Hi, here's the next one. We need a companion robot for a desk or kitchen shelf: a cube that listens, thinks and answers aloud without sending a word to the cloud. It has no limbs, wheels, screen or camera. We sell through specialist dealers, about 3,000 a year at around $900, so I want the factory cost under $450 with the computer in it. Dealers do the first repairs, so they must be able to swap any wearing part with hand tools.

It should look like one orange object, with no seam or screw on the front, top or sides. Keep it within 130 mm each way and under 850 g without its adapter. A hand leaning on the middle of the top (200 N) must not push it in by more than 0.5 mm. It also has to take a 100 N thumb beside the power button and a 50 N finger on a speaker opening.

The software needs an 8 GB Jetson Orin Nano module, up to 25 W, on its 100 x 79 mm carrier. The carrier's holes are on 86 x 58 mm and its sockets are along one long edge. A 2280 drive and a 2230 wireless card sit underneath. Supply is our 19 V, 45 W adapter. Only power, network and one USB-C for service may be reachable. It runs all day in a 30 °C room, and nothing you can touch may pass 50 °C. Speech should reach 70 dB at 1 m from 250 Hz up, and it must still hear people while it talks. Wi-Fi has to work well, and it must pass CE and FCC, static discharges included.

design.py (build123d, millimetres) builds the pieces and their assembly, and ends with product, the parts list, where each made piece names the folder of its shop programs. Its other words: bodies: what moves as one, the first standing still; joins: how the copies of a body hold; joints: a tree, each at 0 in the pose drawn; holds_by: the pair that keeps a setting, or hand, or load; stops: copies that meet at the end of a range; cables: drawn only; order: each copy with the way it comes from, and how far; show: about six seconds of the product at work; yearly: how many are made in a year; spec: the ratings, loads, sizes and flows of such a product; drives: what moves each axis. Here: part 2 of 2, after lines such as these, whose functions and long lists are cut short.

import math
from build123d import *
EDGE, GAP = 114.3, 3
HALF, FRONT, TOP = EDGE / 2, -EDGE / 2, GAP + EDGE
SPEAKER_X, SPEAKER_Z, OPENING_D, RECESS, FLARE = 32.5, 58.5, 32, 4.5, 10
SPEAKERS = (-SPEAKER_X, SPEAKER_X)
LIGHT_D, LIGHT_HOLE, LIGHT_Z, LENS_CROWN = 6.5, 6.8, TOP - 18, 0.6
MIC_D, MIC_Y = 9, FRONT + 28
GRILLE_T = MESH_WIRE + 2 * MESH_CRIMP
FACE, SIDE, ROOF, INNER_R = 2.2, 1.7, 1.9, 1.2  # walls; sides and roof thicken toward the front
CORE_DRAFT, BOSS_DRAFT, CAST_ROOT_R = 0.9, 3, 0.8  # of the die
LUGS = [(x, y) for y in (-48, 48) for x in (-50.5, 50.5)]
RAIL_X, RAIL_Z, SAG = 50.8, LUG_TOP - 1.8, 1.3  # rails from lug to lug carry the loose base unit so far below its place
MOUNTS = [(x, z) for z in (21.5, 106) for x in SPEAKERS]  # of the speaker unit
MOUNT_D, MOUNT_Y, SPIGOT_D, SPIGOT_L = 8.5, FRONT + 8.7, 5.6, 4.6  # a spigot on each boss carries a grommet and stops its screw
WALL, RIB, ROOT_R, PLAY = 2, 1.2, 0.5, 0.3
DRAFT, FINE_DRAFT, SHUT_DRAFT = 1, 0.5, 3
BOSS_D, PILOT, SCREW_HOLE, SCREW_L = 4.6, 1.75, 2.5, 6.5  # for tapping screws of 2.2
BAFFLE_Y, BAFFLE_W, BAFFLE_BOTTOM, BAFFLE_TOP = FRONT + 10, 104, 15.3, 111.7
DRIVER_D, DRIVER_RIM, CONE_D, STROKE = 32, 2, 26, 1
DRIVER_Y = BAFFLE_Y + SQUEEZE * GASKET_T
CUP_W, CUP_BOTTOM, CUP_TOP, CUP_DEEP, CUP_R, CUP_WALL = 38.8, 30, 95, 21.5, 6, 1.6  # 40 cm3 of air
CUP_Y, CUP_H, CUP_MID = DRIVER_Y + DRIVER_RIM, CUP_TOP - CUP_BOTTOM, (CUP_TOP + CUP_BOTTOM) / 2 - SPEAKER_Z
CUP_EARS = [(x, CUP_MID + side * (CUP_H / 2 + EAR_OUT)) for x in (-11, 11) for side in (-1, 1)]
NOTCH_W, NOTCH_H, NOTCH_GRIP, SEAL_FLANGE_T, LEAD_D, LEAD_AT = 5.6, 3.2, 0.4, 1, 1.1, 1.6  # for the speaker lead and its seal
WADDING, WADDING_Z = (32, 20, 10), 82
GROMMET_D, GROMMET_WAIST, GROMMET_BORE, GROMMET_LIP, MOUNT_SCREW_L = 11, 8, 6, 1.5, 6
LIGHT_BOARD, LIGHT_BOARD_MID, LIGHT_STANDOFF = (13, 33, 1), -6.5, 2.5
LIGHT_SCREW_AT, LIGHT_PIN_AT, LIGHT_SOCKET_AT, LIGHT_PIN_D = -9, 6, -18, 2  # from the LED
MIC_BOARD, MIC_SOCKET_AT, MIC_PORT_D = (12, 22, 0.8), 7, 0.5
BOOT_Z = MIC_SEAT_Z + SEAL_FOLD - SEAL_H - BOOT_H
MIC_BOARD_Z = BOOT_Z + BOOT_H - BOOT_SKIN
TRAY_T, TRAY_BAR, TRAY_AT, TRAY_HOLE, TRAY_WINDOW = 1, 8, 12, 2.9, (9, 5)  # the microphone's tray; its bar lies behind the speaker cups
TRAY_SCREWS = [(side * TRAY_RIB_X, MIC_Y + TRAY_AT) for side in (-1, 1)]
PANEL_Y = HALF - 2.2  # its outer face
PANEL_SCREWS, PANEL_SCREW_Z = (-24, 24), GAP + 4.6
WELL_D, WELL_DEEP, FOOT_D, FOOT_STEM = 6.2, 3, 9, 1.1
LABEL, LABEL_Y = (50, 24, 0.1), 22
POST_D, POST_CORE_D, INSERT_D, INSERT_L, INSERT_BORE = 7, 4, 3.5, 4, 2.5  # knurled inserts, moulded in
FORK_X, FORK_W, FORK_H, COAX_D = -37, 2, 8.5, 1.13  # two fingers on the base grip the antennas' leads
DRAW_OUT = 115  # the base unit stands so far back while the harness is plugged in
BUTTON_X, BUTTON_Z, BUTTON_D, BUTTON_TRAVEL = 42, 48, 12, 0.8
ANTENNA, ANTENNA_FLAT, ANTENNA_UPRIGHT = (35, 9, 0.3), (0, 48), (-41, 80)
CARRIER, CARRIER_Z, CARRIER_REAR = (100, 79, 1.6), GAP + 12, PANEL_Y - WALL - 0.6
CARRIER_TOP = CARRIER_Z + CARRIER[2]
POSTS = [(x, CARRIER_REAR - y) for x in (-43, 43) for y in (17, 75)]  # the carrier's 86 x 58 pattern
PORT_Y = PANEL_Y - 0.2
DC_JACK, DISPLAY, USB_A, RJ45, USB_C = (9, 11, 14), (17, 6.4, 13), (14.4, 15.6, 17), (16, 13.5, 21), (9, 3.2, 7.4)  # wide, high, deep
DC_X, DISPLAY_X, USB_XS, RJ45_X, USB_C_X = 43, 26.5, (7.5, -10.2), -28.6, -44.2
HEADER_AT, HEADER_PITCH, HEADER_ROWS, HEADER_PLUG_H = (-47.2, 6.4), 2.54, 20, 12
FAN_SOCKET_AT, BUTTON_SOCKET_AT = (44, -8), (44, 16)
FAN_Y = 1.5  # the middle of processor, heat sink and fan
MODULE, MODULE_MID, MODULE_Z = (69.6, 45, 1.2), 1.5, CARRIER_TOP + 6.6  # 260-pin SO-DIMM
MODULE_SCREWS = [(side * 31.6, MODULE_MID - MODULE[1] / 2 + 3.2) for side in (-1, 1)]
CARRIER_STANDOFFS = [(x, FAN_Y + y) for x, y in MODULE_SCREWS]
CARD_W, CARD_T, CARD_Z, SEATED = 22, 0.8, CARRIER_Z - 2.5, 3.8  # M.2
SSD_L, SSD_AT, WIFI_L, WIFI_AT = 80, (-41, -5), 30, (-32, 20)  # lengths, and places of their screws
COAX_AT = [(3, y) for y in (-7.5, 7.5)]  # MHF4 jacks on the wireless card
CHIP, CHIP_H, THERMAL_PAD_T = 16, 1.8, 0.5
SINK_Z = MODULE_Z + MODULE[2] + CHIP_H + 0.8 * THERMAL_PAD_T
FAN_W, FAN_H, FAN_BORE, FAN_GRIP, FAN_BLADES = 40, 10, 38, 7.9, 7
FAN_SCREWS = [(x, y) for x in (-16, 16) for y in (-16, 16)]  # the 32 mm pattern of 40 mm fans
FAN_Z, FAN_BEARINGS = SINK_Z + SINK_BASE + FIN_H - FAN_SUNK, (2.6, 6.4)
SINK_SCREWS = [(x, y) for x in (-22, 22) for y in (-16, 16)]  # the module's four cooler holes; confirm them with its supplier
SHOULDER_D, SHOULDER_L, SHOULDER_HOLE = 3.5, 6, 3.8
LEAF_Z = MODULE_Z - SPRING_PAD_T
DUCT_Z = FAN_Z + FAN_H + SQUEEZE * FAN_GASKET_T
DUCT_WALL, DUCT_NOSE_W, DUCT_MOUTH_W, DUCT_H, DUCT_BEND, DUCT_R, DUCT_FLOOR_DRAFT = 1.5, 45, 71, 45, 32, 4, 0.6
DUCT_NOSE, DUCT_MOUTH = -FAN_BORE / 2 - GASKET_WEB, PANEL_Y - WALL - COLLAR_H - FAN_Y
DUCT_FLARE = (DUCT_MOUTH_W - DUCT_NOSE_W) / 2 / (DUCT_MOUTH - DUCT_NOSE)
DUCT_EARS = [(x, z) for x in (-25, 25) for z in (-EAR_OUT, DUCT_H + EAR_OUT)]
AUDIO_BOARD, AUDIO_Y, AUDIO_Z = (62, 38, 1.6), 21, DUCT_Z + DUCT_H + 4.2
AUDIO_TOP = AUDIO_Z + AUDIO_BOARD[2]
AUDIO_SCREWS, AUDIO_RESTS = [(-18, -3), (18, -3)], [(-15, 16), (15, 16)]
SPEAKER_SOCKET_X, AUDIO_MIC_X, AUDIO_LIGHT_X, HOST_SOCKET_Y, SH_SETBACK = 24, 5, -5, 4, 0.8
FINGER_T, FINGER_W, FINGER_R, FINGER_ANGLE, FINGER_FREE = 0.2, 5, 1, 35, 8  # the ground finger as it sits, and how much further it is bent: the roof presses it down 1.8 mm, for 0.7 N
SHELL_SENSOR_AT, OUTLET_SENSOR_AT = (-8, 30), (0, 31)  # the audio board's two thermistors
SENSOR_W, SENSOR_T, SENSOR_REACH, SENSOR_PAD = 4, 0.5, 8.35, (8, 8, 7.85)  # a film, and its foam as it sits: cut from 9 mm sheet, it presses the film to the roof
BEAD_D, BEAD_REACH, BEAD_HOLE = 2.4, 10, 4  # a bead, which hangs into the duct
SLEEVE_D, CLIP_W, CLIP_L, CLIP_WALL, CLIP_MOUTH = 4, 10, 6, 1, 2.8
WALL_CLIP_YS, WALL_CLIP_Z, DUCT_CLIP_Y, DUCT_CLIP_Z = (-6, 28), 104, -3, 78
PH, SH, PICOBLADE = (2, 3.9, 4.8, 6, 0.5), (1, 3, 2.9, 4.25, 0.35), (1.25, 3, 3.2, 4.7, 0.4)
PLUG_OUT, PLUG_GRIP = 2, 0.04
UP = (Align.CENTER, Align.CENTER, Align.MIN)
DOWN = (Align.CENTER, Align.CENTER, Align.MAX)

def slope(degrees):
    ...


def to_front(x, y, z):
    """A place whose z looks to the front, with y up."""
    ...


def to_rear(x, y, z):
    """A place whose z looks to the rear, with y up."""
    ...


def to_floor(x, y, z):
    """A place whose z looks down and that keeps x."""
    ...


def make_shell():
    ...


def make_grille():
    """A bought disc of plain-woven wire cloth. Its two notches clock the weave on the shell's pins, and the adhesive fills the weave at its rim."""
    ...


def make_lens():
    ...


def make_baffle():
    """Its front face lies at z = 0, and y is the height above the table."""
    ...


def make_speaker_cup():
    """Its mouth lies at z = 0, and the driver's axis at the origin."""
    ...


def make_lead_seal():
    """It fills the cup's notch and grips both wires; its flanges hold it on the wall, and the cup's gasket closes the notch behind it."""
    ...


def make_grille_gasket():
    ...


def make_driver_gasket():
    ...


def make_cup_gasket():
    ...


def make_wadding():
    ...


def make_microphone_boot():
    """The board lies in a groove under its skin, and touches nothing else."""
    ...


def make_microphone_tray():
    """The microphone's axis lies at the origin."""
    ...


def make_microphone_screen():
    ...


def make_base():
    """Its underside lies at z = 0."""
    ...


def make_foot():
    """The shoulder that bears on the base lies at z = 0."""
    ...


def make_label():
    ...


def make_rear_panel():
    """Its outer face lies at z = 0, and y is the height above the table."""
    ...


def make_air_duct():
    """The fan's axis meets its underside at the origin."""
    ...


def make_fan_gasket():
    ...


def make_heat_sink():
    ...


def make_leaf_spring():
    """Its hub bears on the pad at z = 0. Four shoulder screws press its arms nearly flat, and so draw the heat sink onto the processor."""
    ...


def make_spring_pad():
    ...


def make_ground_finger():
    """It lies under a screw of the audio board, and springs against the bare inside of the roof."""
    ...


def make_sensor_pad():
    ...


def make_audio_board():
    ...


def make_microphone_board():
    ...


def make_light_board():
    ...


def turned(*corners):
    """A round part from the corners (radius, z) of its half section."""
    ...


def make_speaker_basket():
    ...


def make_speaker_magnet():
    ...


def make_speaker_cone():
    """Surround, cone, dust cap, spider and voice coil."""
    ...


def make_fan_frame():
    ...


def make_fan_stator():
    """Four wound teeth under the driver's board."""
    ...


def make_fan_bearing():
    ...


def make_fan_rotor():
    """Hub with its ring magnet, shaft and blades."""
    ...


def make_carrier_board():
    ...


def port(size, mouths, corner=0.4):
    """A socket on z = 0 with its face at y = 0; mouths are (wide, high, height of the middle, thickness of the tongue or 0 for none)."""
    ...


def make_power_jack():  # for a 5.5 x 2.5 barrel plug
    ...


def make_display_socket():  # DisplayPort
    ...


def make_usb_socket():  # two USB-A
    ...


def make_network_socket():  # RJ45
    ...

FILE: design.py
def make_usb_c_socket():  # USB-C
    return port(USB_C, [(8.34, 2.56, 1.6, 0.7)], 1.5)


def make_module_socket():  # 260-pin SO-DIMM; the floor of its slot lies at y = 0
    lift = MODULE_Z - CARRIER_TOP
    with BuildPart() as socket:
        with Locations((0, -SEATED)):
            Box(MODULE[0] + 4, 6.5, lift + 2.6, align=(Align.CENTER, Align.MIN, Align.MIN))
        with Locations([(side * (MODULE[0] / 2 + 1.1), 0) for side in (-1, 1)]):
            Box(1.8, 24, lift + MODULE[2], align=(Align.CENTER, Align.MAX, Align.MIN))
        with Locations((0, 0, lift)):
            Box(MODULE[0] + 0.2, SEATED, MODULE[2], align=(Align.CENTER, Align.MAX, Align.MIN), mode=Mode.SUBTRACT)
    return socket.part


def make_card_socket():  # M.2; the floor of its slot lies at x = 0
    with BuildPart() as socket:
        with Locations((-SEATED, 0)):
            Box(8.5, CARD_W + 1.4, 4.2, align=(Align.MIN, Align.CENTER, Align.MIN))
        with Locations((0, 0, CARRIER_Z - CARD_Z)):
            Box(SEATED, CARD_W + 0.2, CARD_T, align=(Align.MAX, Align.CENTER, Align.MIN), mode=Mode.SUBTRACT)
    return socket.part


def header_pins():
    """2 x 20 at 2.54. One spare pin is clipped, and its hole in the plug is blocked, as a key."""
    return GridLocations(HEADER_PITCH, HEADER_PITCH, 2, HEADER_ROWS).local_locations[1:]


def make_expansion_header():
    pins = header_pins()
    with BuildPart() as header:
        Box(2 * HEADER_PITCH, HEADER_ROWS * HEADER_PITCH, HEADER_PITCH, align=UP)
        with Locations(pins):
            Box(0.64, 0.64, HEADER_PITCH + 6, align=UP)
    return header.part


def make_header_plug():
    pins = header_pins()
    with BuildPart() as plug:
        Box(2 * HEADER_PITCH, HEADER_ROWS * HEADER_PITCH, HEADER_PLUG_H, align=UP)
        with Locations(pins):
            Box(0.64 - PLUG_GRIP, 0.64 - PLUG_GRIP, 7, align=UP, mode=Mode.SUBTRACT)
    return plug.part


def make_compute_module():
    with BuildPart() as module:
        with BuildSketch():
            with Locations((0, MODULE_MID)):
                Rectangle(*MODULE[:2])
            with Locations((3.5, MODULE_MID + MODULE[1] / 2)):
                SlotOverall(8, 1, rotation=90, mode=Mode.SUBTRACT)
            with Locations(MODULE_SCREWS):
                Circle(1.4, mode=Mode.SUBTRACT)
            with Locations(SINK_SCREWS):
                Circle(SHOULDER_HOLE / 2, mode=Mode.SUBTRACT)
        extrude(amount=MODULE[2])
        with Locations((0, 0, MODULE[2])):
            Box(26, 26, 1, align=UP)
            Box(CHIP, CHIP, CHIP_H, align=UP)
            with GridLocations(42, 0, 2, 1):  # memory
                Box(12, 14, 1, align=UP)
            with GridLocations(62, 6, 2, 3):  # coils
                Box(4, 4, 1.6, align=UP)
    return module.part


def make_thermal_pad():
    with BuildPart() as pad:
        Box(CHIP, CHIP, THERMAL_PAD_T, align=UP)
    return pad.part


def m2_card(length, chips):
    """Its screw notch lies at the origin; chips are (middle, length, width)."""
    with BuildPart() as card:
        with BuildSketch():
            Rectangle(length, CARD_W, align=(Align.MIN, Align.CENTER))
            Circle(1.75, mode=Mode.SUBTRACT)
            with Locations((length, 5.8)):
                SlotOverall(7, 1.2, mode=Mode.SUBTRACT)
        extrude(amount=CARD_T)
        for x, long, wide in chips:
            with Locations((x, 0, CARD_T)):
                Box(long, wide, 1.3, align=UP)
    return card.part


def make_storage_card():
    return m2_card(SSD_L, [(18, 18, 14), (40, 18, 14), (63, 12, 12)])


def make_wireless_card():
    card = m2_card(WIFI_L, [(15.5, 17, 18)])
    with BuildPart() as wireless:
        add(card)
        with Locations([(x, y, CARD_T) for x, y in COAX_AT]):
            Cylinder(0.75, 0.7, align=UP)
    return wireless.part


def make_antenna_plug():  # MHF4
    with BuildPart() as plug:
        Cylinder(1.1, 1.4, align=UP)
        with Locations((-2, 0, 0.8)):
            Box(3, 1.4, 1.2)
        Cylinder(0.75 - PLUG_GRIP / 2, 0.7, align=UP, mode=Mode.SUBTRACT)
    return plug.part


def make_antenna():
    with BuildPart() as film:
        Box(*ANTENNA, align=UP)
        Box(4, 2.4, 1.6, align=UP)
    return film.part


# Bought: heat sensors

def make_shell_sensor():
    """A film thermistor, bent over its foam pad. Its foot is soldered to the audio board at z = 0."""
    side, top = SENSOR_PAD[1] / 2, SENSOR_REACH
    with BuildPart() as sensor:
        with BuildSketch(Plane.YZ):
            Polygon((side + 4, 0), (side + 4, SENSOR_T), (side + SENSOR_T, SENSOR_T), (side + SENSOR_T, top), (-side, top), (-side, top - SENSOR_T), (side, top - SENSOR_T), (side, 0), align=None)
        extrude(amount=SENSOR_W / 2, both=True)
    return sensor.part


def make_outlet_sensor():
    """A thermistor bead on its leads, which hang from the audio board at z = 0."""
    return turned((0, 0), (0.8, 0), (0.8, 3 - BEAD_REACH), (BEAD_D / 2, 2.6 - BEAD_REACH), (BEAD_D / 2, -BEAD_REACH), (0, -BEAD_REACH))


# Bought: button, plugs and sockets

def make_button_body():  # M12 x 0.75
    r = BUTTON_D / 2
    return turned((0, -3 - BUTTON_TRAVEL), (0, -13), (5, -13), (5, -8), (r, -8), (r, 0), (r + 1, 0), (r + 1, 0.6), (r + 0.4, 1.2), (4.55, 1.2), (4.55, -2), (5.05, -2), (5.05, -3 - BUTTON_TRAVEL))


def make_button_cap():
    return turned((0, 2.1), (0, -3), (5, -3), (5, -2), (4.5, -2), (4.5, 1.8), (4.2, 2.1))


def make_button_nut():
    with BuildPart() as nut:
        with BuildSketch():
            RegularPolygon(7, 6, major_radius=False)
            Circle(BUTTON_D / 2, mode=Mode.SUBTRACT)
        extrude(amount=2.5)
    return nut.part


def socket(series, pins):
    """A shrouded socket with its back at z = 0, its mouth upward, and a slot for the plug's key."""
    pitch, beyond, thick, deep, wall = series
    wide = pitch * (pins - 1) + beyond
    with BuildPart() as shroud:
        Box(wide, thick, deep, align=UP)
        with Locations((0, 0, deep)):
            Box(wide - 2 * wall, thick - 2 * wall, deep - 1.3, align=DOWN, mode=Mode.SUBTRACT)
            with Locations((0, (thick - wall) / 2)):
                Box(pitch + 0.1, wall, deep / 2, align=DOWN, mode=Mode.SUBTRACT)
    return shroud.part


def plug(series, pins):
    """The keyed plug as it sits in its socket."""
    pitch, beyond, thick, deep, wall = series
    wide = pitch * (pins - 1) + beyond
    with BuildPart() as housing, Locations((0, 0, deep)):
        Box(wide, thick - wall, PLUG_OUT, align=UP)
        Box(wide - 2 * wall + PLUG_GRIP, thick - 2 * wall + PLUG_GRIP, deep - 1.3, align=DOWN)
        with Locations((0, (thick - wall) / 2 - 0.05)):
            Box(pitch, wall, deep / 2 - 0.1, align=DOWN)
    return housing.part


# Bought: fasteners

def screw(d, length, head_d, head_h, shoulder=None, key=0, point=0):
    """The face under its head lies at z = 0; a shoulder is (diameter, length), and a key's size gives a hexagon socket in place of the cross."""
    with BuildPart() as part:
        Cylinder(head_d / 2, head_h, align=UP)
        fillet(part.edges().sort_by(Axis.Z)[-1], 0.45 * head_h)
        with BuildSketch(Plane.XY.offset(head_h)):
            if key:
                RegularPolygon(key / 2, 6, major_radius=False)
            else:
                with PolarLocations(0, 2, 0, 180):
                    Rectangle(d, 0.25 * d)
        extrude(amount=-0.7 * head_h, mode=Mode.SUBTRACT)
        if shoulder:
            Cylinder(shoulder[0] / 2, shoulder[1], align=DOWN)
        tip, taper = (0.1 * d, point) if point else (0.38 * d, 0.12 * d)
        shank = length - taper + (shoulder[1] if shoulder else 0)
        Cylinder(d / 2, shank, align=DOWN)
        with Locations((0, 0, -shank)):
            Cone(tip, d / 2, taper, align=DOWN)
    return part.part


def make_base_screw():  # ISO 7380
    return screw(3, 6, 5.7, 1.65, key=2)


def make_tapping_screw():
    return screw(2.2, SCREW_L, 4.2, 1.8, point=1.8)


def make_board_screw():  # ISO 7045
    return screw(2.5, 5, 5, 2.1)


def make_fan_screw():  # ISO 7045
    return screw(2.5, 25, 5, 2.1)


def make_card_screw():
    return screw(2, 4, 5, 0.8)


def make_mount_screw():  # DIN 7500 thread, wafer head
    return screw(3, MOUNT_SCREW_L, GROMMET_D - 1, 1.8)


def make_spring_screw():
    return screw(2.5, 3.5, 5.5, 1.4, (SHOULDER_D, SHOULDER_L))


def make_insert():
    return turned((INSERT_BORE / 2, 0), (INSERT_BORE / 2, -INSERT_L), (INSERT_D / 2, -INSERT_L), (INSERT_D / 2, 0))


def make_grommet():
    bore, waist, lip = GROMMET_BORE / 2, GROMMET_WAIST / 2, GROMMET_D / 2
    end = WALL / 2 + GROMMET_LIP
    return turned((bore, -end), (lip - 0.5, -end), (lip, -end + 0.5), (lip, -WALL / 2), (waist, -WALL / 2), (waist, WALL / 2), (lip, WALL / 2), (lip, end - 0.5), (lip - 0.5, end), (bore, end))


def make_cable_clip():
    """Its adhesive face lies at z = 0, and the harness runs along y."""
    with BuildPart() as clip:
        Box(CLIP_W, CLIP_W, CLIP_WALL, align=UP)
        with BuildSketch(Plane.XZ):
            with Locations((0, CLIP_WALL + SLEEVE_D / 2 + 0.2)):
                Circle(SLEEVE_D / 2 + CLIP_WALL)
                Circle(SLEEVE_D / 2, mode=Mode.SUBTRACT)
                Rectangle(CLIP_MOUTH, SLEEVE_D, align=(Align.CENTER, Align.MIN), mode=Mode.SUBTRACT)
        extrude(amount=CLIP_L / 2, both=True)
    return clip.part


# Where the plugs and clips sit
AUDIO_FRONT, AUDIO_LEFT = AUDIO_Y - AUDIO_BOARD[1] / 2, -AUDIO_BOARD[0] / 2
LIGHT_BOARD_Y = BAFFLE_Y - LIGHT_STANDOFF
speaker_ports = [to_front(side * SPEAKER_SOCKET_X, AUDIO_FRONT + PH[3], AUDIO_TOP + PH[2] / 2) for side in (-1, 1)]
host_port = Pos(AUDIO_LEFT + PH[3], AUDIO_Y + HOST_SOCKET_Y, AUDIO_TOP + PH[2] / 2) * Rot(Z=-90) * Rot(X=90)
mic_ports = [to_front(AUDIO_MIC_X, AUDIO_FRONT + SH_SETBACK + SH[3], AUDIO_TOP + SH[2] / 2), to_floor(0, MIC_Y + MIC_SOCKET_AT, MIC_BOARD_Z - MIC_BOARD[2])]
dimmer_port = to_front(AUDIO_LIGHT_X, AUDIO_FRONT + SH_SETBACK + SH[3], AUDIO_TOP + SH[2] / 2)
light_port = to_rear(0, LIGHT_BOARD_Y, LIGHT_Z + LIGHT_SOCKET_AT)
fan_port = Location((*FAN_SOCKET_AT, CARRIER_TOP), (0, 0, 90))
button_port = Location((*BUTTON_SOCKET_AT, CARRIER_TOP))
wall_clips = [Pos(HALF - SIDE - (HALF - y) * slope(CORE_DRAFT), y, WALL_CLIP_Z) * Rot(Z=-CORE_DRAFT) * Rot(Y=-90) for y in WALL_CLIP_YS]
duct_clip = Pos(DUCT_NOSE_W / 2 + (DUCT_CLIP_Y - FAN_Y - DUCT_NOSE) * DUCT_FLARE, DUCT_CLIP_Y, DUCT_Z) * Rot(Z=90 - math.degrees(math.atan(DUCT_FLARE))) * Rot(X=90 - DRAFT) * Pos(0, DUCT_CLIP_Z - DUCT_Z)

if __name__ == "__main__":
    grille, grille_gasket, driver_gasket, cup_gasket = make_grille(), make_grille_gasket(), make_driver_gasket(), make_cup_gasket()
    cup, wadding, basket, magnet, cone = make_speaker_cup(), make_wadding(), make_speaker_basket(), make_speaker_magnet(), make_speaker_cone()
    foot, insert, grommet, lead_seal, bearing = make_foot(), make_insert(), make_grommet(), make_lead_seal(), make_fan_bearing()
    usb_socket, card_socket, antenna, antenna_plug = make_usb_socket(), make_card_socket(), make_antenna(), make_antenna_plug()
    base_screw, tapping_screw, board_screw, fan_screw = make_base_screw(), make_tapping_screw(), make_board_screw(), make_fan_screw()
    card_screw, mount_screw, spring_screw, cable_clip = make_card_screw(), make_mount_screw(), make_spring_screw(), make_cable_clip()
    ph2_socket, ph2_plug, sh5_socket, sh5_plug = socket(PH, 2), plug(PH, 2), socket(SH, 5), plug(SH, 5)

    assembly = Compound(children=[
        Location((0, 0, 0)) * make_shell(),  # Shell-1
        *[to_rear(x, FRONT + RECESS, SPEAKER_Z) * grille for x in SPEAKERS],  # Grille
        to_front(0, FRONT + FACE, LIGHT_Z) * make_lens(),  # Lens-1

        to_front(0, BAFFLE_Y, 0) * make_baffle(),  # Baffle-1
        *[to_rear(x, BAFFLE_Y + WALL / 2, z) * grommet for x, z in MOUNTS],  # Grommet
        *[to_rear(x, MOUNT_Y + SPIGOT_L, z) * mount_screw for x, z in MOUNTS],  # Mount screw
        *[to_rear(x, FRONT + RECESS + GRILLE_T, SPEAKER_Z) * grille_gasket for x in SPEAKERS],  # Grille gasket
        *[to_rear(x, BAFFLE_Y, SPEAKER_Z) * driver_gasket for x in SPEAKERS],  # Driver gasket
        *[to_front(x, DRIVER_Y, SPEAKER_Z) * basket for x in SPEAKERS],  # Speaker basket
        *[to_front(x, DRIVER_Y, SPEAKER_Z) * magnet for x in SPEAKERS],  # Speaker magnet
        *[to_front(x, DRIVER_Y, SPEAKER_Z) * cone for x in SPEAKERS],  # Speaker cone
        *[to_rear(x, BAFFLE_Y + WALL, SPEAKER_Z + CUP_MID) * cup_gasket for x in SPEAKERS],  # Cup gasket
        *[to_rear(x, CUP_Y, SPEAKER_Z) * cup for x in SPEAKERS],  # Speaker cup
        *[to_front(x, CUP_Y + CUP_DEEP - CUP_WALL, WADDING_Z) * wadding for x in SPEAKERS],  # Wadding
        *[Location((x, CUP_Y, CUP_TOP - CUP_WALL)) * lead_seal for x in SPEAKERS],  # Lead seal
        *[to_rear(x + dx, CUP_Y + WALL, SPEAKER_Z + dz) * tapping_screw for x in SPEAKERS for dx, dz in CUP_EARS],  # Cup screw
        to_front(0, LIGHT_BOARD_Y, LIGHT_Z) * make_light_board(),  # Light board-1
        to_front(0, LIGHT_BOARD_Y - LIGHT_BOARD[2], LIGHT_Z + LIGHT_SCREW_AT) * tapping_screw,  # Light board screw-1
        light_port * ph2_socket,  # Light socket-1
        light_port * ph2_plug,  # Light plug-1

        Location((0, MIC_Y, BOOT_Z - TRAY_T)) * make_microphone_tray(),  # Microphone tray-1
        *[to_floor(x, y, BOOT_Z - TRAY_T) * board_screw for x, y in TRAY_SCREWS],  # Tray screw
        Location((0, MIC_Y, BOOT_Z)) * make_microphone_boot(),  # Microphone boot-1
        Location((0, MIC_Y, MIC_BOARD_Z)) * make_microphone_screen(),  # Microphone screen-1
        to_floor(0, MIC_Y, MIC_BOARD_Z) * make_microphone_board(),  # Microphone board-1
        mic_ports[1] * sh5_socket,  # Microphone socket-1
        *[place * cable_clip for place in (*wall_clips, duct_clip)],  # Cable clip

        Location((0, 0, GAP)) * make_base(),  # Base-1
        *[to_floor(x, y, GAP + WELL_DEEP) * base_screw for x, y in LUGS],  # Base screw
        *[Location((x, y, GAP)) * foot for x, y in LUGS],  # Foot
        to_floor(0, LABEL_Y, GAP + PLAY) * make_label(),  # Label-1
        *[Location((x, y, CARRIER_Z)) * insert for x, y in POSTS],  # Insert
        *[Location((x, y, CARRIER_TOP)) * board_screw for x, y in POSTS],  # Carrier screw

        Location((0, 0, CARRIER_Z)) * make_carrier_board(),  # Carrier board-1
        Location((DC_X, PORT_Y, CARRIER_TOP)) * make_power_jack(),  # Power jack-1
        Location((DISPLAY_X, PORT_Y, CARRIER_TOP)) * make_display_socket(),  # Display socket-1
        *[Location((x, PORT_Y, CARRIER_TOP)) * usb_socket for x in USB_XS],  # USB socket
        Location((RJ45_X, PORT_Y, CARRIER_TOP)) * make_network_socket(),  # Network socket-1
        Location((USB_C_X, PORT_Y, CARRIER_TOP)) * make_usb_c_socket(),  # USB-C socket-1
        Location((0, FAN_Y + MODULE_MID + MODULE[1] / 2, CARRIER_TOP)) * make_module_socket(),  # Module socket-1
        *[to_floor(x + length, y, CARRIER_Z) * card_socket for length, (x, y) in ((SSD_L, SSD_AT), (WIFI_L, WIFI_AT))],  # Card socket
        Location((*HEADER_AT, CARRIER_TOP)) * make_expansion_header(),  # Expansion header-1
        fan_port * socket(PICOBLADE, 4),  # Fan socket-1
        button_port * ph2_socket,  # Button socket-1
        to_floor(*SSD_AT, CARD_Z) * make_storage_card(),  # Storage card-1
        to_floor(*WIFI_AT, CARD_Z) * make_wireless_card(),  # Wireless card-1
        *[to_floor(x, y, CARD_Z - CARD_T) * card_screw for x, y in (SSD_AT, WIFI_AT)],  # Card screw
        *[to_floor(WIFI_AT[0] + x, WIFI_AT[1] + y, CARD_Z - CARD_T) * antenna_plug for x, y in COAX_AT],  # Antenna plug

        Location((0, FAN_Y, MODULE_Z)) * make_compute_module(),  # Compute module-1
        *[Location((x, y, MODULE_Z + MODULE[2])) * board_screw for x, y in CARRIER_STANDOFFS],  # Module screw
        Location((0, FAN_Y, MODULE_Z + MODULE[2] + CHIP_H)) * make_thermal_pad(),  # Thermal pad-1
        Location((0, FAN_Y, SINK_Z)) * make_heat_sink(),  # Heat sink-1
        to_floor(0, FAN_Y, MODULE_Z) * make_spring_pad(),  # Spring pad-1
        to_floor(0, FAN_Y, LEAF_Z) * make_leaf_spring(),  # Leaf spring-1
        *[to_floor(x, FAN_Y + y, SINK_Z - SHOULDER_L) * spring_screw for x, y in SINK_SCREWS],  # Spring screw
        Location((0, FAN_Y, FAN_Z)) * make_fan_frame(),  # Fan frame-1
        Location((0, FAN_Y, FAN_Z)) * make_fan_stator(),  # Fan stator-1
        *[Location((0, FAN_Y, FAN_Z + z)) * bearing for z in FAN_BEARINGS],  # Fan bearing
        Location((0, FAN_Y, FAN_Z)) * make_fan_rotor(),  # Fan rotor-1
        *[Location((x, FAN_Y + y, FAN_Z + FAN_GRIP)) * fan_screw for x, y in FAN_SCREWS],  # Fan screw
        fan_port * plug(PICOBLADE, 4),  # Fan plug-1

        to_front(0, PANEL_Y, 0) * make_rear_panel(),  # Rear panel-1
        *[to_rear(x, PANEL_Y, PANEL_SCREW_Z) * tapping_screw for x in PANEL_SCREWS],  # Panel screw
        to_front(ANTENNA_FLAT[0], PANEL_Y - WALL, ANTENNA_FLAT[1]) * antenna,  # Antenna-1
        to_front(ANTENNA_UPRIGHT[0], PANEL_Y - WALL, ANTENNA_UPRIGHT[1]) * Rot(Z=90) * antenna,  # Antenna-2
        to_rear(BUTTON_X, PANEL_Y, BUTTON_Z) * make_button_body(),  # Button body-1
        to_rear(BUTTON_X, PANEL_Y, BUTTON_Z) * make_button_cap(),  # Button cap-1
        to_front(BUTTON_X, PANEL_Y - WALL, BUTTON_Z) * make_button_nut(),  # Button nut-1
        button_port * ph2_plug,  # Button plug-1
        Location((0, FAN_Y, DUCT_Z)) * make_air_duct(),  # Air duct-1
        to_floor(0, FAN_Y, DUCT_Z) * make_fan_gasket(),  # Fan gasket-1
        *[to_front(x, FAN_Y + DUCT_MOUTH - WALL, DUCT_Z + z) * tapping_screw for x, z in DUCT_EARS],  # Duct screw

        Location((0, AUDIO_Y, AUDIO_Z)) * make_audio_board(),  # Audio board-1
        Location((*SHELL_SENSOR_AT, AUDIO_TOP)) * make_shell_sensor(),  # Shell sensor-1
        to_floor(*SHELL_SENSOR_AT, AUDIO_TOP + SENSOR_REACH - SENSOR_T) * make_sensor_pad(),  # Sensor pad-1
        Location((*OUTLET_SENSOR_AT, AUDIO_Z)) * make_outlet_sensor(),  # Outlet sensor-1
        Location((AUDIO_SCREWS[1][0], AUDIO_Y + AUDIO_SCREWS[1][1], AUDIO_TOP)) * make_ground_finger(),  # Ground finger-1
        *[Location((x, AUDIO_Y + y, AUDIO_TOP + lift)) * tapping_screw for (x, y), lift in zip(AUDIO_SCREWS, (0, FINGER_T))],  # Audio board screw
        *[place * ph2_socket for place in speaker_ports],  # Speaker socket
        *[place * ph2_plug for place in speaker_ports],  # Speaker plug
        mic_ports[0] * sh5_socket,  # Voice input socket-1
        *[place * sh5_plug for place in mic_ports],  # Microphone plug
        dimmer_port * socket(SH, 2),  # Dimmer socket-1
        dimmer_port * plug(SH, 2),  # Dimmer plug-1
        host_port * socket(PH, 10),  # Host socket-1
        host_port * plug(PH, 10),  # Host plug-1
        Location((*HEADER_AT, CARRIER_TOP + HEADER_PITCH)) * make_header_plug(),  # Header plug-1
    ])


def made(folder, material, finish, **more):
    return {"folder": folder, "material": material, "finish": finish, **more}


def bought(name, finish, material, grams, **more):
    return {"bought": name, "finish": finish, "material": material, "grams": grams, **more}


def thread(male, d, pitch, start, end):
    return {"male": male, "d": d, "pitch": pitch, "from": list(start), "to": list(end)}


def copies(name, count):
    return [f"{name}-{k + 1}" for k in range(count)]


def put(names, way=None, travel=20):
    return {"put": [names] if isinstance(names, str) else names, **({"from": way, "travel": travel} if way else {})}


def lead(d, finish, *points):
    return {"d": d, "finish": finish, "through": [["frame", list(at), list(way)] for at, way in points]}


def wires(d, pitch, colours, row, *points):
    """Single wires side by side, from pin 1 on along the row. A third item in a point turns the row, so that each wire meets its own pin, or gathers it."""
    def shifted(offset, at, way, turned_row=row):
        return Vector(at) + Vector(turned_row) * offset, way

    return [lead(d, f"{colour} rubber", *[shifted(pitch * (k - (len(colours) - 1) / 2), *point) for point in points]) for k, colour in enumerate(colours)]


def tail(place, series):
    """Where the wires leave a plug."""
    return tuple((place * Pos(0, 0, series[3] + PLUG_OUT)).position)


def through(clip):
    """Where the harness enters a clip, and where it leaves."""
    return [(tuple((clip * Pos(0, end * CLIP_L / 2, CLIP_WALL + SLEEVE_D / 2 + 0.2)).position), tuple(clip.y_axis.direction)) for end in (-1, 1)]


def sleeved(first):
    """The harness's way from one of its points on, for the wires that join it there."""
    return [(at, way, (0.35, 0.35, 0.35)) for at, way in HARNESS[first:]]


def speaker_lead(side, first, place, *way_out):
    x, seal = side * SPEAKER_X, CUP_Y + LEAD_AT
    return wires(LEAD_D, PH[0], PAIR, RIGHT, ((x, DRIVER_Y + 6, SPEAKER_Z + 15), ABOVE), ((x, seal, CUP_TOP - 5), ABOVE), ((x, seal, CUP_TOP + SEAL_FLANGE_T), ABOVE), ((x + 1, seal + 4.5, 100), (0.4, 1, 0)),
                 *sleeved(first), *way_out, (tail(place, PH), AFT))

def coax_lead(jack, low, high, *rest):
    """Under the carrier and through the base's fork at the height low, round the carrier's front edge, and back over it at the height high."""
    y, edge = WIFI_AT[1] + jack[1], CARRIER_REAR - CARRIER[1] - 0.5
    return lead(COAX_D, "grey rubber", ((WIFI_AT[0] + jack[0] - 3.5, y, CARD_Z - CARD_T - 0.8), LEFT), ((FORK_X - 1, y - 7, low), FORE), ((FORK_X, edge + 4, low), FORE), ((FORK_X, edge, low), FORE),
                ((FORK_X - 0.6, edge - (high - low) / 2, (low + high) / 2), ABOVE), ((FORK_X - 1.2, edge, high), AFT), ((FORK_X - 2, edge + 12, high + 0.5), (0, 1, 0.1)), *rest)


ABOVE, BELOW, FORE, AFT, LEFT, RIGHT = [0, 0, 1], [0, 0, -1], [0, -1, 0], [0, 1, 0], [-1, 0, 0], [1, 0, 0]
ORANGE, DARK, PAIR = "#b84a12", "#1c1c1e plastic", ("red", "black")
CARRIER_UNIT = "carrier board for Jetson Orin Nano, 100 x 79, fused and reverse-protected 19 V inlet"
FAN_UNIT = "fan 40 x 40 x 10 with brushless motor, 5 V 0.5 W, 5000 rpm, PWM, Hall sensor, ball bearings"
DRIVER_UNIT = "loudspeaker 32 mm, 4 ohm, 3 W, voice coil in a ferrite magnet"
BUTTON_UNIT = "momentary push button switch M12 x 0.75, 24 V 0.1 A"
CARRIER_SOCKETS = ["Power jack-1", "Display socket-1", *copies("USB socket", 2), "Network socket-1", "USB-C socket-1", "Module socket-1", *copies("Card socket", 2), "Expansion header-1", "Fan socket-1", "Button socket-1"]
AUDIO_SOCKETS = [*copies("Speaker socket", 2), "Voice input socket-1", "Dimmer socket-1", "Host socket-1"]
AUDIO_PLUGS = [*copies("Speaker plug", 2), "Microphone plug-1", "Dimmer plug-1", "Host plug-1"]
TAPPING = {"bought": "TAPPING 2.2x6.5"}
ANTENNA_Y = PANEL_Y - WALL - 1.2
HARNESS = [((-20, -31, 99), RIGHT), ((12, -31, 99), RIGHT), ((32, -31, 99.5), RIGHT), ((46.5, -24.5, 102), (1, 1.1, 0.2)), *through(wall_clips[0]), *through(wall_clips[1]),
           ((48.5, 44.5, 90), (-0.15, 0.05, -1)), ((46, 43, 72), (-0.2, -0.2, -1)), ((38, 20, 51), (-0.35, -1, 0)), *through(duct_clip), ((27, -6, 94), (-0.25, -0.35, 1))]

product = {
    "name": "Orange Sun Home-1 companion robot cube",
    "yearly": 3000,
    "pieces": {
        "Shell": made("shell", "aluminium A380", f"{ORANGE} paint"),
        "Lens": made("lens", "PC", "#ff9a28 plastic"),
        "Microphone screen": made("microphone_screen", "fabric", "black fabric"),
        "Baffle": made("baffle", "PC-ABS", DARK),
        "Speaker cup": made("speaker_cup", "ABS", "#303034 plastic"),
        "Grille gasket": made("grille_gasket", "foam", "dark grey foam"),
        "Driver gasket": made("driver_gasket", "foam", "dark grey foam"),
        "Cup gasket": made("cup_gasket", "foam", "dark grey foam"),
        "Wadding": made("wadding", "felt", "white felt"),
        "Lead seal": made("lead_seal", "silicone", "grey rubber"),
        "Microphone boot": made("microphone_boot", "silicone", "black rubber"),
        "Microphone tray": made("microphone_tray", "aluminium 5052-H32", "aluminium"),
        "Base": made("base", "PC-ABS", DARK),
        "Foot": made("foot", "rubber EPDM", "black rubber"),
        "Label": made("label", "PET", "light grey plastic"),
        "Rear panel": made("rear_panel", "PC-ABS", f"{ORANGE} plastic"),
        "Air duct": made("air_duct", "PC-ABS", "#46464a plastic"),
        "Fan gasket": made("fan_gasket", "foam", "dark grey foam"),
        "Sensor pad": made("sensor_pad", "foam", "dark grey foam"),
        "Heat sink": made("heat_sink", "aluminium 6063-T6", "aluminium"),
        "Leaf spring": made("leaf_spring", "stainless spring steel 301", "stainless steel", flexible=True),
        "Spring pad": made("spring_pad", "rubber EPDM", "black rubber"),
        "Ground finger": made("ground_finger", "phosphor bronze", "nickel", flexible=True),
        "Audio board": made("audio_board", "FR4", "green plastic"),
        "Microphone board": made("microphone_board", "FR4", "green plastic"),
        "Light board": made("light_board", "FR4", "green plastic"),

        "Grille": bought("disc of woven wire cloth 38 mm, ISO 9044 aperture 1.4, wire 0.5, colour coated", "#cf6a32 paint", "stainless steel 304", 1.9),
        "Speaker basket": bought(DRIVER_UNIT, "zinc steel", "steel", 3.5),
        "Speaker magnet": bought(DRIVER_UNIT, "dark grey paint", "ferrite", 10),
        "Speaker cone": bought(DRIVER_UNIT, "#5e1608 paint", "paper", 0.5),
        "Fan frame": bought(FAN_UNIT, "black plastic", "PBT-GF30", 6.5),
        "Fan stator": bought(FAN_UNIT, "copper", "copper", 2.5),
        "Fan bearing": bought(FAN_UNIT, "steel", "steel", 0.2),
        "Fan rotor": bought(FAN_UNIT, "#55555a plastic", "PBT-GF30", 4),
        "Carrier board": bought(CARRIER_UNIT, "#143c28 plastic", "FR4", 32, threads=[
            *[thread(False, 2.5, 0.45, (x, y, MODULE_Z - CARRIER_Z), (x, y, CARRIER[2])) for x, y in CARRIER_STANDOFFS],
            *[thread(False, 2, 0.4, (x, y, CARD_Z - CARRIER_Z), (x, y, CARRIER[2])) for x, y in (SSD_AT, WIFI_AT)]]),
        "Power jack": bought(CARRIER_UNIT, "black plastic", "PBT-GF30", 2),
        "Display socket": bought(CARRIER_UNIT, "nickel", "steel", 2),
        "USB socket": bought(CARRIER_UNIT, "nickel", "steel", 4.5),
        "Network socket": bought(CARRIER_UNIT, "nickel", "steel", 5),
        "USB-C socket": bought(CARRIER_UNIT, "nickel", "steel", 0.7),
        "Module socket": bought(CARRIER_UNIT, "black plastic", "PBT-GF30", 4),
        "Card socket": bought(CARRIER_UNIT, "black plastic", "PBT-GF30", 0.8),
        "Expansion header": bought(CARRIER_UNIT, "brass", "brass", 2.5),
        "Fan socket": bought(CARRIER_UNIT, "white plastic", "PA6", 0.1),
        "Button socket": bought(CARRIER_UNIT, "white plastic", "PA6", 0.2),
        "Compute module": bought("Jetson Orin Nano 8 GB compute module, 5 V 25 W, with temperature sensors", "#1d5a38 plastic", "FR4", 22),
        "Storage card": bought("NVMe solid-state drive M.2 2280, 3.3 V 3 W", "#1c2c50 plastic", "FR4", 7),
        "Wireless card": bought("Wi-Fi and Bluetooth card M.2 2230, 3.3 V 1.5 W, two MHF4 jacks", "#1d5a38 plastic", "FR4", 2.8),
        "Thermal pad": bought("thermal pad 16 x 16 x 0.5, 8 W/mK", "#d890a0 rubber", "silicone", 0.4),
        "Antenna": bought("self-adhesive film antenna 35 x 9, 2.4 and 5 GHz", "#b87828 plastic", "PET", 0.3),
        "Shell sensor": bought("NTC thermistor 10 kohm in a flexible film 0.5 thick", "#b87828 plastic", "PET", 0.1),
        "Outlet sensor": bought("NTC thermistor 10 kohm, bead 2.4 on insulated leads", "black plastic", "copper", 0.1),
        "Button body": bought(BUTTON_UNIT, "aluminium", "aluminium", 3, threads=[thread(True, BUTTON_D, 0.75, (0, 0, 0), (0, 0, -8))]),
        "Button cap": bought(BUTTON_UNIT, "dark grey paint", "aluminium", 0.8),
        "Button nut": bought("panel nut M12 x 0.75, 14 across flats", "nickel", "brass", 1.2, threads=[thread(False, BUTTON_D, 0.75, (0, 0, 0), (0, 0, 2.5))]),

        "Speaker socket": bought("JST PH socket, 2 pins, side entry, 2 A", "white plastic", "PA6", 0.2),
        "Light socket": bought("JST PH socket, 2 pins, top entry, 2 A", "white plastic", "PA6", 0.2),
        "Host socket": bought("JST PH socket, 10 pins, side entry, 2 A", "white plastic", "PA6", 0.8),
        "Voice input socket": bought("JST SH socket, 5 pins, side entry, 1 A", "white plastic", "PA6", 0.1),
        "Microphone socket": bought("JST SH socket, 5 pins, top entry, 1 A", "white plastic", "PA6", 0.1),
        "Dimmer socket": bought("JST SH socket, 2 pins, side entry, 1 A", "white plastic", "PA6", 0.1),
        "Speaker plug": bought("JST PH plug, 2 pins, on the speaker lead", "white plastic", "PA6", 0.2),
        "Light plug": bought("JST PH plug, 2 pins, on the light lead", "white plastic", "PA6", 0.2),
        "Button plug": bought("JST PH plug, 2 pins, on the button lead", "white plastic", "PA6", 0.2),
        "Host plug": bought("JST PH plug, 10 pins", "white plastic", "PA6", 0.7),
        "Microphone plug": bought("JST SH plug, 5 pins", "white plastic", "PA6", 0.1),
        "Dimmer plug": bought("JST SH plug, 2 pins", "white plastic", "PA6", 0.1),
        "Fan plug": bought("PicoBlade plug, 4 pins", "white plastic", "PA6", 0.1),
        "Header plug": bought("crimp plug 2 x 20 at 2.54, 3 A, with a keying pin", "black plastic", "PA6", 3),
        "Antenna plug": bought("MHF4 coaxial plug", "brass", "brass", 0.05),

        # Base and fan screws clamp plastic: they carry a dry nylon locking patch, and are tightened to 0.25 N m.
        "Base screw": {"bought": "ISO7380 M3x6"},
        "Carrier screw": {"bought": "ISO7045 M2.5x5"},
        "Module screw": {"bought": "ISO7045 M2.5x5"},
        "Tray screw": {"bought": "ISO7045 M2.5x5"},
        "Fan screw": {"bought": "ISO7045 M2.5x25"},
        "Insert": {"bought": "INSERT M2.5x4"},
        **{name: TAPPING for name in ("Cup screw", "Light board screw", "Panel screw", "Duct screw", "Audio board screw")},
        "Card screw": bought("M.2 wafer-head screw M2 x 4", "zinc steel", "steel", 0.2, threads=[thread(True, 2, 0.4, (0, 0, 0), (0, 0, -4))]),
        "Mount screw": bought("thread-forming screw DIN 7500 M3 x 6, wafer head 10", "zinc steel", "steel", 1.2, threads=[thread(True, 3, -0.5, (0, 0, 0), (0, 0, -MOUNT_SCREW_L))]),
        "Spring screw": bought("shoulder screw M2.5 x 3.5, shoulder 3.5 x 6", "zinc steel", "steel", 0.8, threads=[thread(True, 2.5, 0.45, (0, 0, -SHOULDER_L), (0, 0, -SHOULDER_L - 3.5))]),
        "Grommet": bought("isolation grommet 11 x 6 x 5 for an 8 mm hole in a 2 mm wall", "#2860b0 rubber", "rubber", 0.3),
        "Cable clip": bought("self-adhesive cable clip for 4 mm, base 10 x 10", "white plastic", "PA6", 0.2),
    },
    "bodies": {"frame": ["Shell-1"], "fan rotor": ["Fan rotor-1"], "left cone": ["Speaker cone-1"], "right cone": ["Speaker cone-2"], "button": ["Button cap-1"]},
    "joins": [
        *[[name, "Shell-1", "glue"] for name in ("Grille-1", "Grille-2", "Lens-1")],
        # Gaskets, pads, feet, label, screen, clips and antennas are self-adhesive.
        *[[f"Grille gasket-{k}", f"Grille-{k}", "glue"] for k in (1, 2)],
        *[[name, "Baffle-1", "glue"] for name in copies("Driver gasket", 2) + copies("Cup gasket", 2)],
        *[[f"Wadding-{k}", f"Speaker cup-{k}", "glue"] for k in (1, 2)],
        *[[name, "Baffle-1", "snap"] for name in copies("Grommet", 4)],  # pushed through, and held by their lips
        ["Microphone board-1", "Microphone boot-1", "press"], ["Microphone boot-1", "Microphone tray-1", "snap"], ["Microphone screen-1", "Microphone board-1", "glue"],
        ["Cable clip-1", "Shell-1", "glue"], ["Cable clip-2", "Shell-1", "glue"], ["Cable clip-3", "Air duct-1", "glue"],
        *[["Base-1", name, "overmould"] for name in copies("Insert", 4)],
        *[[name, "Base-1", "glue"] for name in (*copies("Foot", 4), "Label-1")],
        *[[f"Speaker magnet-{k}", f"Speaker basket-{k}", "glue"] for k in (1, 2)],
        ["Fan gasket-1", "Air duct-1", "glue"], ["Spring pad-1", "Leaf spring-1", "glue"],
        ["Thermal pad-1", "Heat sink-1", "glue"],  # it only clings, until the leaf spring clamps it
        *[[name, "Rear panel-1", "glue"] for name in copies("Antenna", 2)],
        *[[name, "Carrier board-1", "solder"] for name in CARRIER_SOCKETS],
        *[[name, "Audio board-1", "solder"] for name in AUDIO_SOCKETS],
        ["Light socket-1", "Light board-1", "solder"], ["Microphone socket-1", "Microphone board-1", "solder"],
        ["Shell sensor-1", "Audio board-1", "solder"], ["Outlet sensor-1", "Audio board-1", "solder"], ["Sensor pad-1", "Audio board-1", "glue"], ["Sensor pad-1", "Shell sensor-1", "glue"],
        *[[male, female, "press"] for male, female in zip(AUDIO_PLUGS, AUDIO_SOCKETS)],
        ["Light plug-1", "Light socket-1", "press"], ["Microphone plug-2", "Microphone socket-1", "press"], ["Fan plug-1", "Fan socket-1", "press"],
        ["Button plug-1", "Button socket-1", "press"], ["Header plug-1", "Expansion header-1", "press"],
        *[[name, "Wireless card-1", "press"] for name in copies("Antenna plug", 2)],
    ],
    "joints": [
        {"name": "fan", "type": "hinge", "on": "frame", "moves": "fan rotor", "at": [0, FAN_Y, FAN_Z + FAN_H / 2], "axis": ABOVE},
        # A cone hangs in its surround and spider, which guide and return it
        *[{"name": name, "type": "slide", "on": "frame", "moves": name, "at": [x, DRIVER_Y, SPEAKER_Z], "axis": FORE, "range": [-STROKE, STROKE]} for name, x in zip(("left cone", "right cone"), SPEAKERS)],
        {"name": "button", "type": "slide", "on": "frame", "moves": "button", "at": [BUTTON_X, PANEL_Y, BUTTON_Z], "axis": FORE, "range": [0, BUTTON_TRAVEL], "holds_by": "hand"},  # its own spring returns it
    ],
    "stops": [{"joint": "button", "at": at, "between": ["Button cap-1", "Button body-1"]} for at in (0, BUTTON_TRAVEL)],
    "drives": [
        {"joint": "fan", "by": ["Fan stator-1", "Fan rotor-1"], "rated": 0.0005, "peak": 0.001, "speed": 30000},
        # The coils' forces are those of the drivers' own 3 W; at full scale the amplifiers ask 1.7 N at the crest.
        *[{"joint": name, "by": [f"Speaker magnet-{k}", f"Speaker cone-{k}"], "rated": 1.7, "peak": 2.4, "speed": 1250} for k, name in ((1, "left cone"), (2, "right cone"))],
    ],
    # Rails: 19 V 2.4 A from the adapter at the power jack; the carrier fuses it, and makes 5 V 7 A and 3.3 V 3 A.
    # 5 V: module 5 A, fan 0.1 A, and audio board 1.5 A at the crest of the loudest sound: 6.6 A. 3.3 V: drive 0.9 A, wireless card 0.5 A.
    # The USB-A and display sockets lie shut under the rear panel's hood, and USB-C is a device port for service: none of them gives current.
    # Audio board: 5 V from two pins of the header through the host lead (ten wires in one sleeve), fused at 2 A; its regulator makes 3.3 V 5 mA for the microphone.
    # Fan motor and its Hall sensor: 5 V 0.1 A, PWM and tachometer from the carrier's fan socket, by the fan lead: ground on pin 1, then 5 V, tachometer and PWM.
    # Voice coils: one class D amplifier each, by the speaker leads. Its gain is wired to 6 dB: full scale is 1.6 W, with 0.9 A in the coil and 0.72 A from the rail at the crest.
    # The module cuts off the sound below 250 Hz, so that the cones stay within 0.8 mm.
    # Microphone: I2S to the module, by the microphone lead, the audio board and the host lead. Light: 20 mA from the audio board's transistor, by the light lead.
    # Button: the carrier's power input, by the button lead; it shuts down the module, and with it the fan and the amplifiers. Antennas: the wireless card, by two coaxial leads.
    # Heat: comparators on the audio board read the two thermistors. With the roof above 45 degrees, the outlet air above 49, or a sensor lost, the last of the host lead's ten wires goes low,
    # and the module shuts down. Its watchdog restarts a program that hangs.
    # Ground: the finger ties the shell to the audio board's plane.
    # Harness: speaker, microphone and light leads run in one felt sleeve, which opens along its length, through two clips on the right wall and one on the duct.
    # Its loop between wall and duct hangs in the free room beside the duct, and lets the base unit stand clear of the shell, DRAW_OUT behind its place.
    "cables": [
        *wires(0.8, PICOBLADE[0], ("black", "red", "yellow", "blue"), AFT, ((FAN_W / 2, FAN_Y, FAN_Z + 7), RIGHT), ((34, -2, FAN_Z + 6), (1, -0.4, -0.2)), ((*FAN_SOCKET_AT, 38), BELOW), (tail(fan_port, PICOBLADE), BELOW)),
        lead(3.2, "black felt", ((*HEADER_AT, CARRIER_TOP + HEADER_PITCH + HEADER_PLUG_H), ABOVE), ((-47, 12, 65), (0, 0.3, 1)), ((-49, AUDIO_Y + HOST_SOCKET_Y, 93), ABOVE), (tail(host_port, PH), RIGHT)),
        lead(SLEEVE_D, "black felt", *HARNESS),
        *speaker_lead(-1, 0, speaker_ports[0], ((12, -10, 101.5), LEFT, FORE), ((-16, -9, 105), (-1, 0, 0.25), FORE)),
        *speaker_lead(1, 3, speaker_ports[1], ((25, -8, 103), ABOVE)),
        *wires(0.7, SH[0], ("yellow", "black", "white", "blue", "red"), RIGHT, (tail(mic_ports[1], SH), BELOW, LEFT), ((2, -27, 100.5), (0.5, -1, -0.3), (-0.8, -0.6, 0)), *sleeved(1),
               ((14, -8.5, 104), (-1, 0, 0.4), FORE), (tail(mic_ports[0], SH), AFT)),
        *wires(0.8, 1.3 * SH[0], PAIR, RIGHT, (tail(light_port, PH), AFT, LEFT), ((1, -35, 90), (0.15, 0.2, 1), LEFT), *sleeved(1), ((12, -9, 102.5), (-1, 0, 0.2), FORE), ((1, -8, 105), (-1, 0.2, 0.3), FORE), (tail(dimmer_port, SH), AFT)),
        *wires(1.1, PH[0], PAIR, RIGHT, ((BUTTON_X, PANEL_Y - 13, BUTTON_Z), FORE), ((BUTTON_X + 0.5, 25, BUTTON_Z - 2), (0, -1, -0.4)), (tail(button_port, PH), BELOW)),
        coax_lead(COAX_AT[0], 8.3, 19.4, ((-41, 4, 36), (-0.1, 0.5, 1)), ((-45, 38, 58), (0, 1, 0.5)), ((ANTENNA_UPRIGHT[0], ANTENNA_Y, ANTENNA_UPRIGHT[1] - 2), ABOVE)),
        coax_lead(COAX_AT[1], 9.5, 18.2, ((-40, 12, 30), (0, 1, 0.8)), ((-30, 42, 43), (1, 0.7, 0.2)), ((ANTENNA_FLAT[0] - 2, ANTENNA_Y, ANTENNA_FLAT[1]), RIGHT)),
    ],
    "order": [
        put("Shell-1"), put(["Lens-1", "Grille-1", "Grille-2"], AFT, 120), put(copies("Grille gasket", 2), AFT, 120),
        {"group": "speaker unit", "steps": [
            put("Baffle-1"), put(copies("Grommet", 4), AFT), put(copies("Driver gasket", 2), AFT), put(copies("Cup gasket", 2), AFT),
            *[put([f"Speaker basket-{k}", f"Speaker magnet-{k}", f"Speaker cone-{k}"], AFT) for k in (1, 2)],
            # Each lead is threaded through its seal and soldered to its driver before the cup goes on; a dealer's spare comes so, with its plug
            *[step for k in (1, 2) for step in ({"group": f"cup {k}", "steps": [put(f"Speaker cup-{k}"), put([f"Wadding-{k}", f"Lead seal-{k}"], FORE, 30)]}, put(f"@cup {k}", AFT, 30))],
            put(copies("Cup screw", 8), AFT, 30),
            {"group": "light", "steps": [put("Light board-1"), put("Light socket-1", AFT)]}, put("@light", FORE), put("Light board screw-1", FORE), put("Light plug-1", AFT, 30)]},
        put("@speaker unit", AFT, 120), put(copies("Mount screw", 4), AFT, 120),
        # The boot is stretched over the board; the tray comes in low, and its screws raise the lip straight onto its seat.
        {"group": "microphone", "steps": [
            put("Microphone board-1"), put("Microphone socket-1", BELOW), put("Microphone screen-1", ABOVE), put("Microphone boot-1", ABOVE), put("Microphone tray-1", BELOW), put("Microphone plug-2", BELOW)]},
        {"put": ["@microphone"], "path": [[0, 0, -3], [0, 120, 0]]}, put(copies("Tray screw", 2), BELOW, 120),
        {"put": copies("Cable clip", 2), "path": [[-5, 0, 0], [0, 120, 0]]},
        {"group": "base unit", "steps": [
            put("Base-1"), put(copies("Insert", 4), ABOVE),  # the inserts come moulded in
            {"group": "carrier", "steps": [
                put(["Carrier board-1", *CARRIER_SOCKETS]),
                {"put": ["Storage card-1", "Wireless card-1"], "path": [[-SEATED - 1, 0, 0], [0, 0, -15]]}, put(copies("Card screw", 2), BELOW), put(copies("Antenna plug", 2), BELOW)]},
            put("@carrier", ABOVE), put(copies("Carrier screw", 4), ABOVE),
            # The antennas hang free on their leads until the panel stands on the base, where it stays when duct or fan come off.
            {"group": "back", "steps": [put("Rear panel-1"), put(["Button body-1", "Button cap-1"], AFT), put("Button nut-1", FORE)]},
            put("@back", AFT, 30), put(copies("Panel screw", 2), AFT), put(copies("Antenna", 2), FORE, 110),
            {"group": "processor", "steps": [
                put("Heat sink-1"), put("Thermal pad-1", BELOW), put("Compute module-1", BELOW),
                {"group": "spring", "steps": [put("Leaf spring-1"), put("Spring pad-1", ABOVE)]}, put("@spring", BELOW), put(copies("Spring screw", 4), BELOW),
                put(["Fan frame-1", "Fan stator-1", *copies("Fan bearing", 2), "Fan rotor-1"], ABOVE), put(copies("Fan screw", 4), ABOVE, 30)]},
            {"put": ["@processor"], "path": [[0, -SEATED - 1, 0], [0, 0, 30]]}, put(copies("Module screw", 2), ABOVE, 40),
            put(["Fan plug-1", "Header plug-1", "Button plug-1"], ABOVE),
            {"group": "duct", "steps": [put("Air duct-1"), put("Fan gasket-1", BELOW), put("Cable clip-3", RIGHT)]},
            {"put": ["@duct"], "path": [[0, 0, 1.5], [0, -100, 0]]}, put(copies("Duct screw", 4), FORE, 80),
            {"group": "audio", "steps": [put("Audio board-1"), put(AUDIO_SOCKETS, ABOVE), put("Sensor pad-1", ABOVE), put("Shell sensor-1", ABOVE), put("Outlet sensor-1", BELOW)]}, put("@audio", ABOVE), put("Ground finger-1", ABOVE), put(copies("Audio board screw", 2), ABOVE),
            put("Host plug-1", LEFT), put(AUDIO_PLUGS[:4], FORE)]},
        # It slides in on the rails, and is lifted so that the tongue enters its groove.
        {"put": ["@base unit"], "path": [[0, 0, 0.1 - SAG], [0, DRAW_OUT, 0]]},
        put(copies("Base screw", 4), BELOW), put([*copies("Foot", 4), "Label-1"], BELOW),
    ],
    "show": [
        {"light": True, "seconds": 1},
        {"move": {"fan": 1080}, "seconds": 1.5, "steady": True},
        *[{"move": {"fan": 1080 + 270 * (k + 1), "left cone": STROKE * swing, "right cone": STROKE * swing}, "seconds": 0.3, "steady": True} for k, swing in enumerate((1, -1, 0.6, -0.6, 1, -1, 0.4, -1, 1, 0))],
        {"move": {"fan": 4320, "button": BUTTON_TRAVEL}, "seconds": 0.5, "steady": True},
        {"move": {"button": 0}, "seconds": 0.3},
    ],
    # Watts are the adapter's; the cube draws 42 at most. Loads: a hand on the roof, a thumb on the button, a finger on a grille.
    "spec": {"size": [EDGE, EDGE, TOP], "grams": 680, "volts": 19, "watts": 45, "loads": [
        {"on": "Shell-1", "newtons": 200, "way": BELOW, "at": [0, 0, TOP]},
        {"on": "Rear panel-1", "newtons": 100, "way": FORE, "at": [BUTTON_X, PANEL_Y, BUTTON_Z + BUTTON_D / 2 + 1]},
        {"on": "Grille-1", "newtons": 50, "way": AFT, "at": [-SPEAKER_X, FRONT + RECESS, SPEAKER_Z]}]},
}
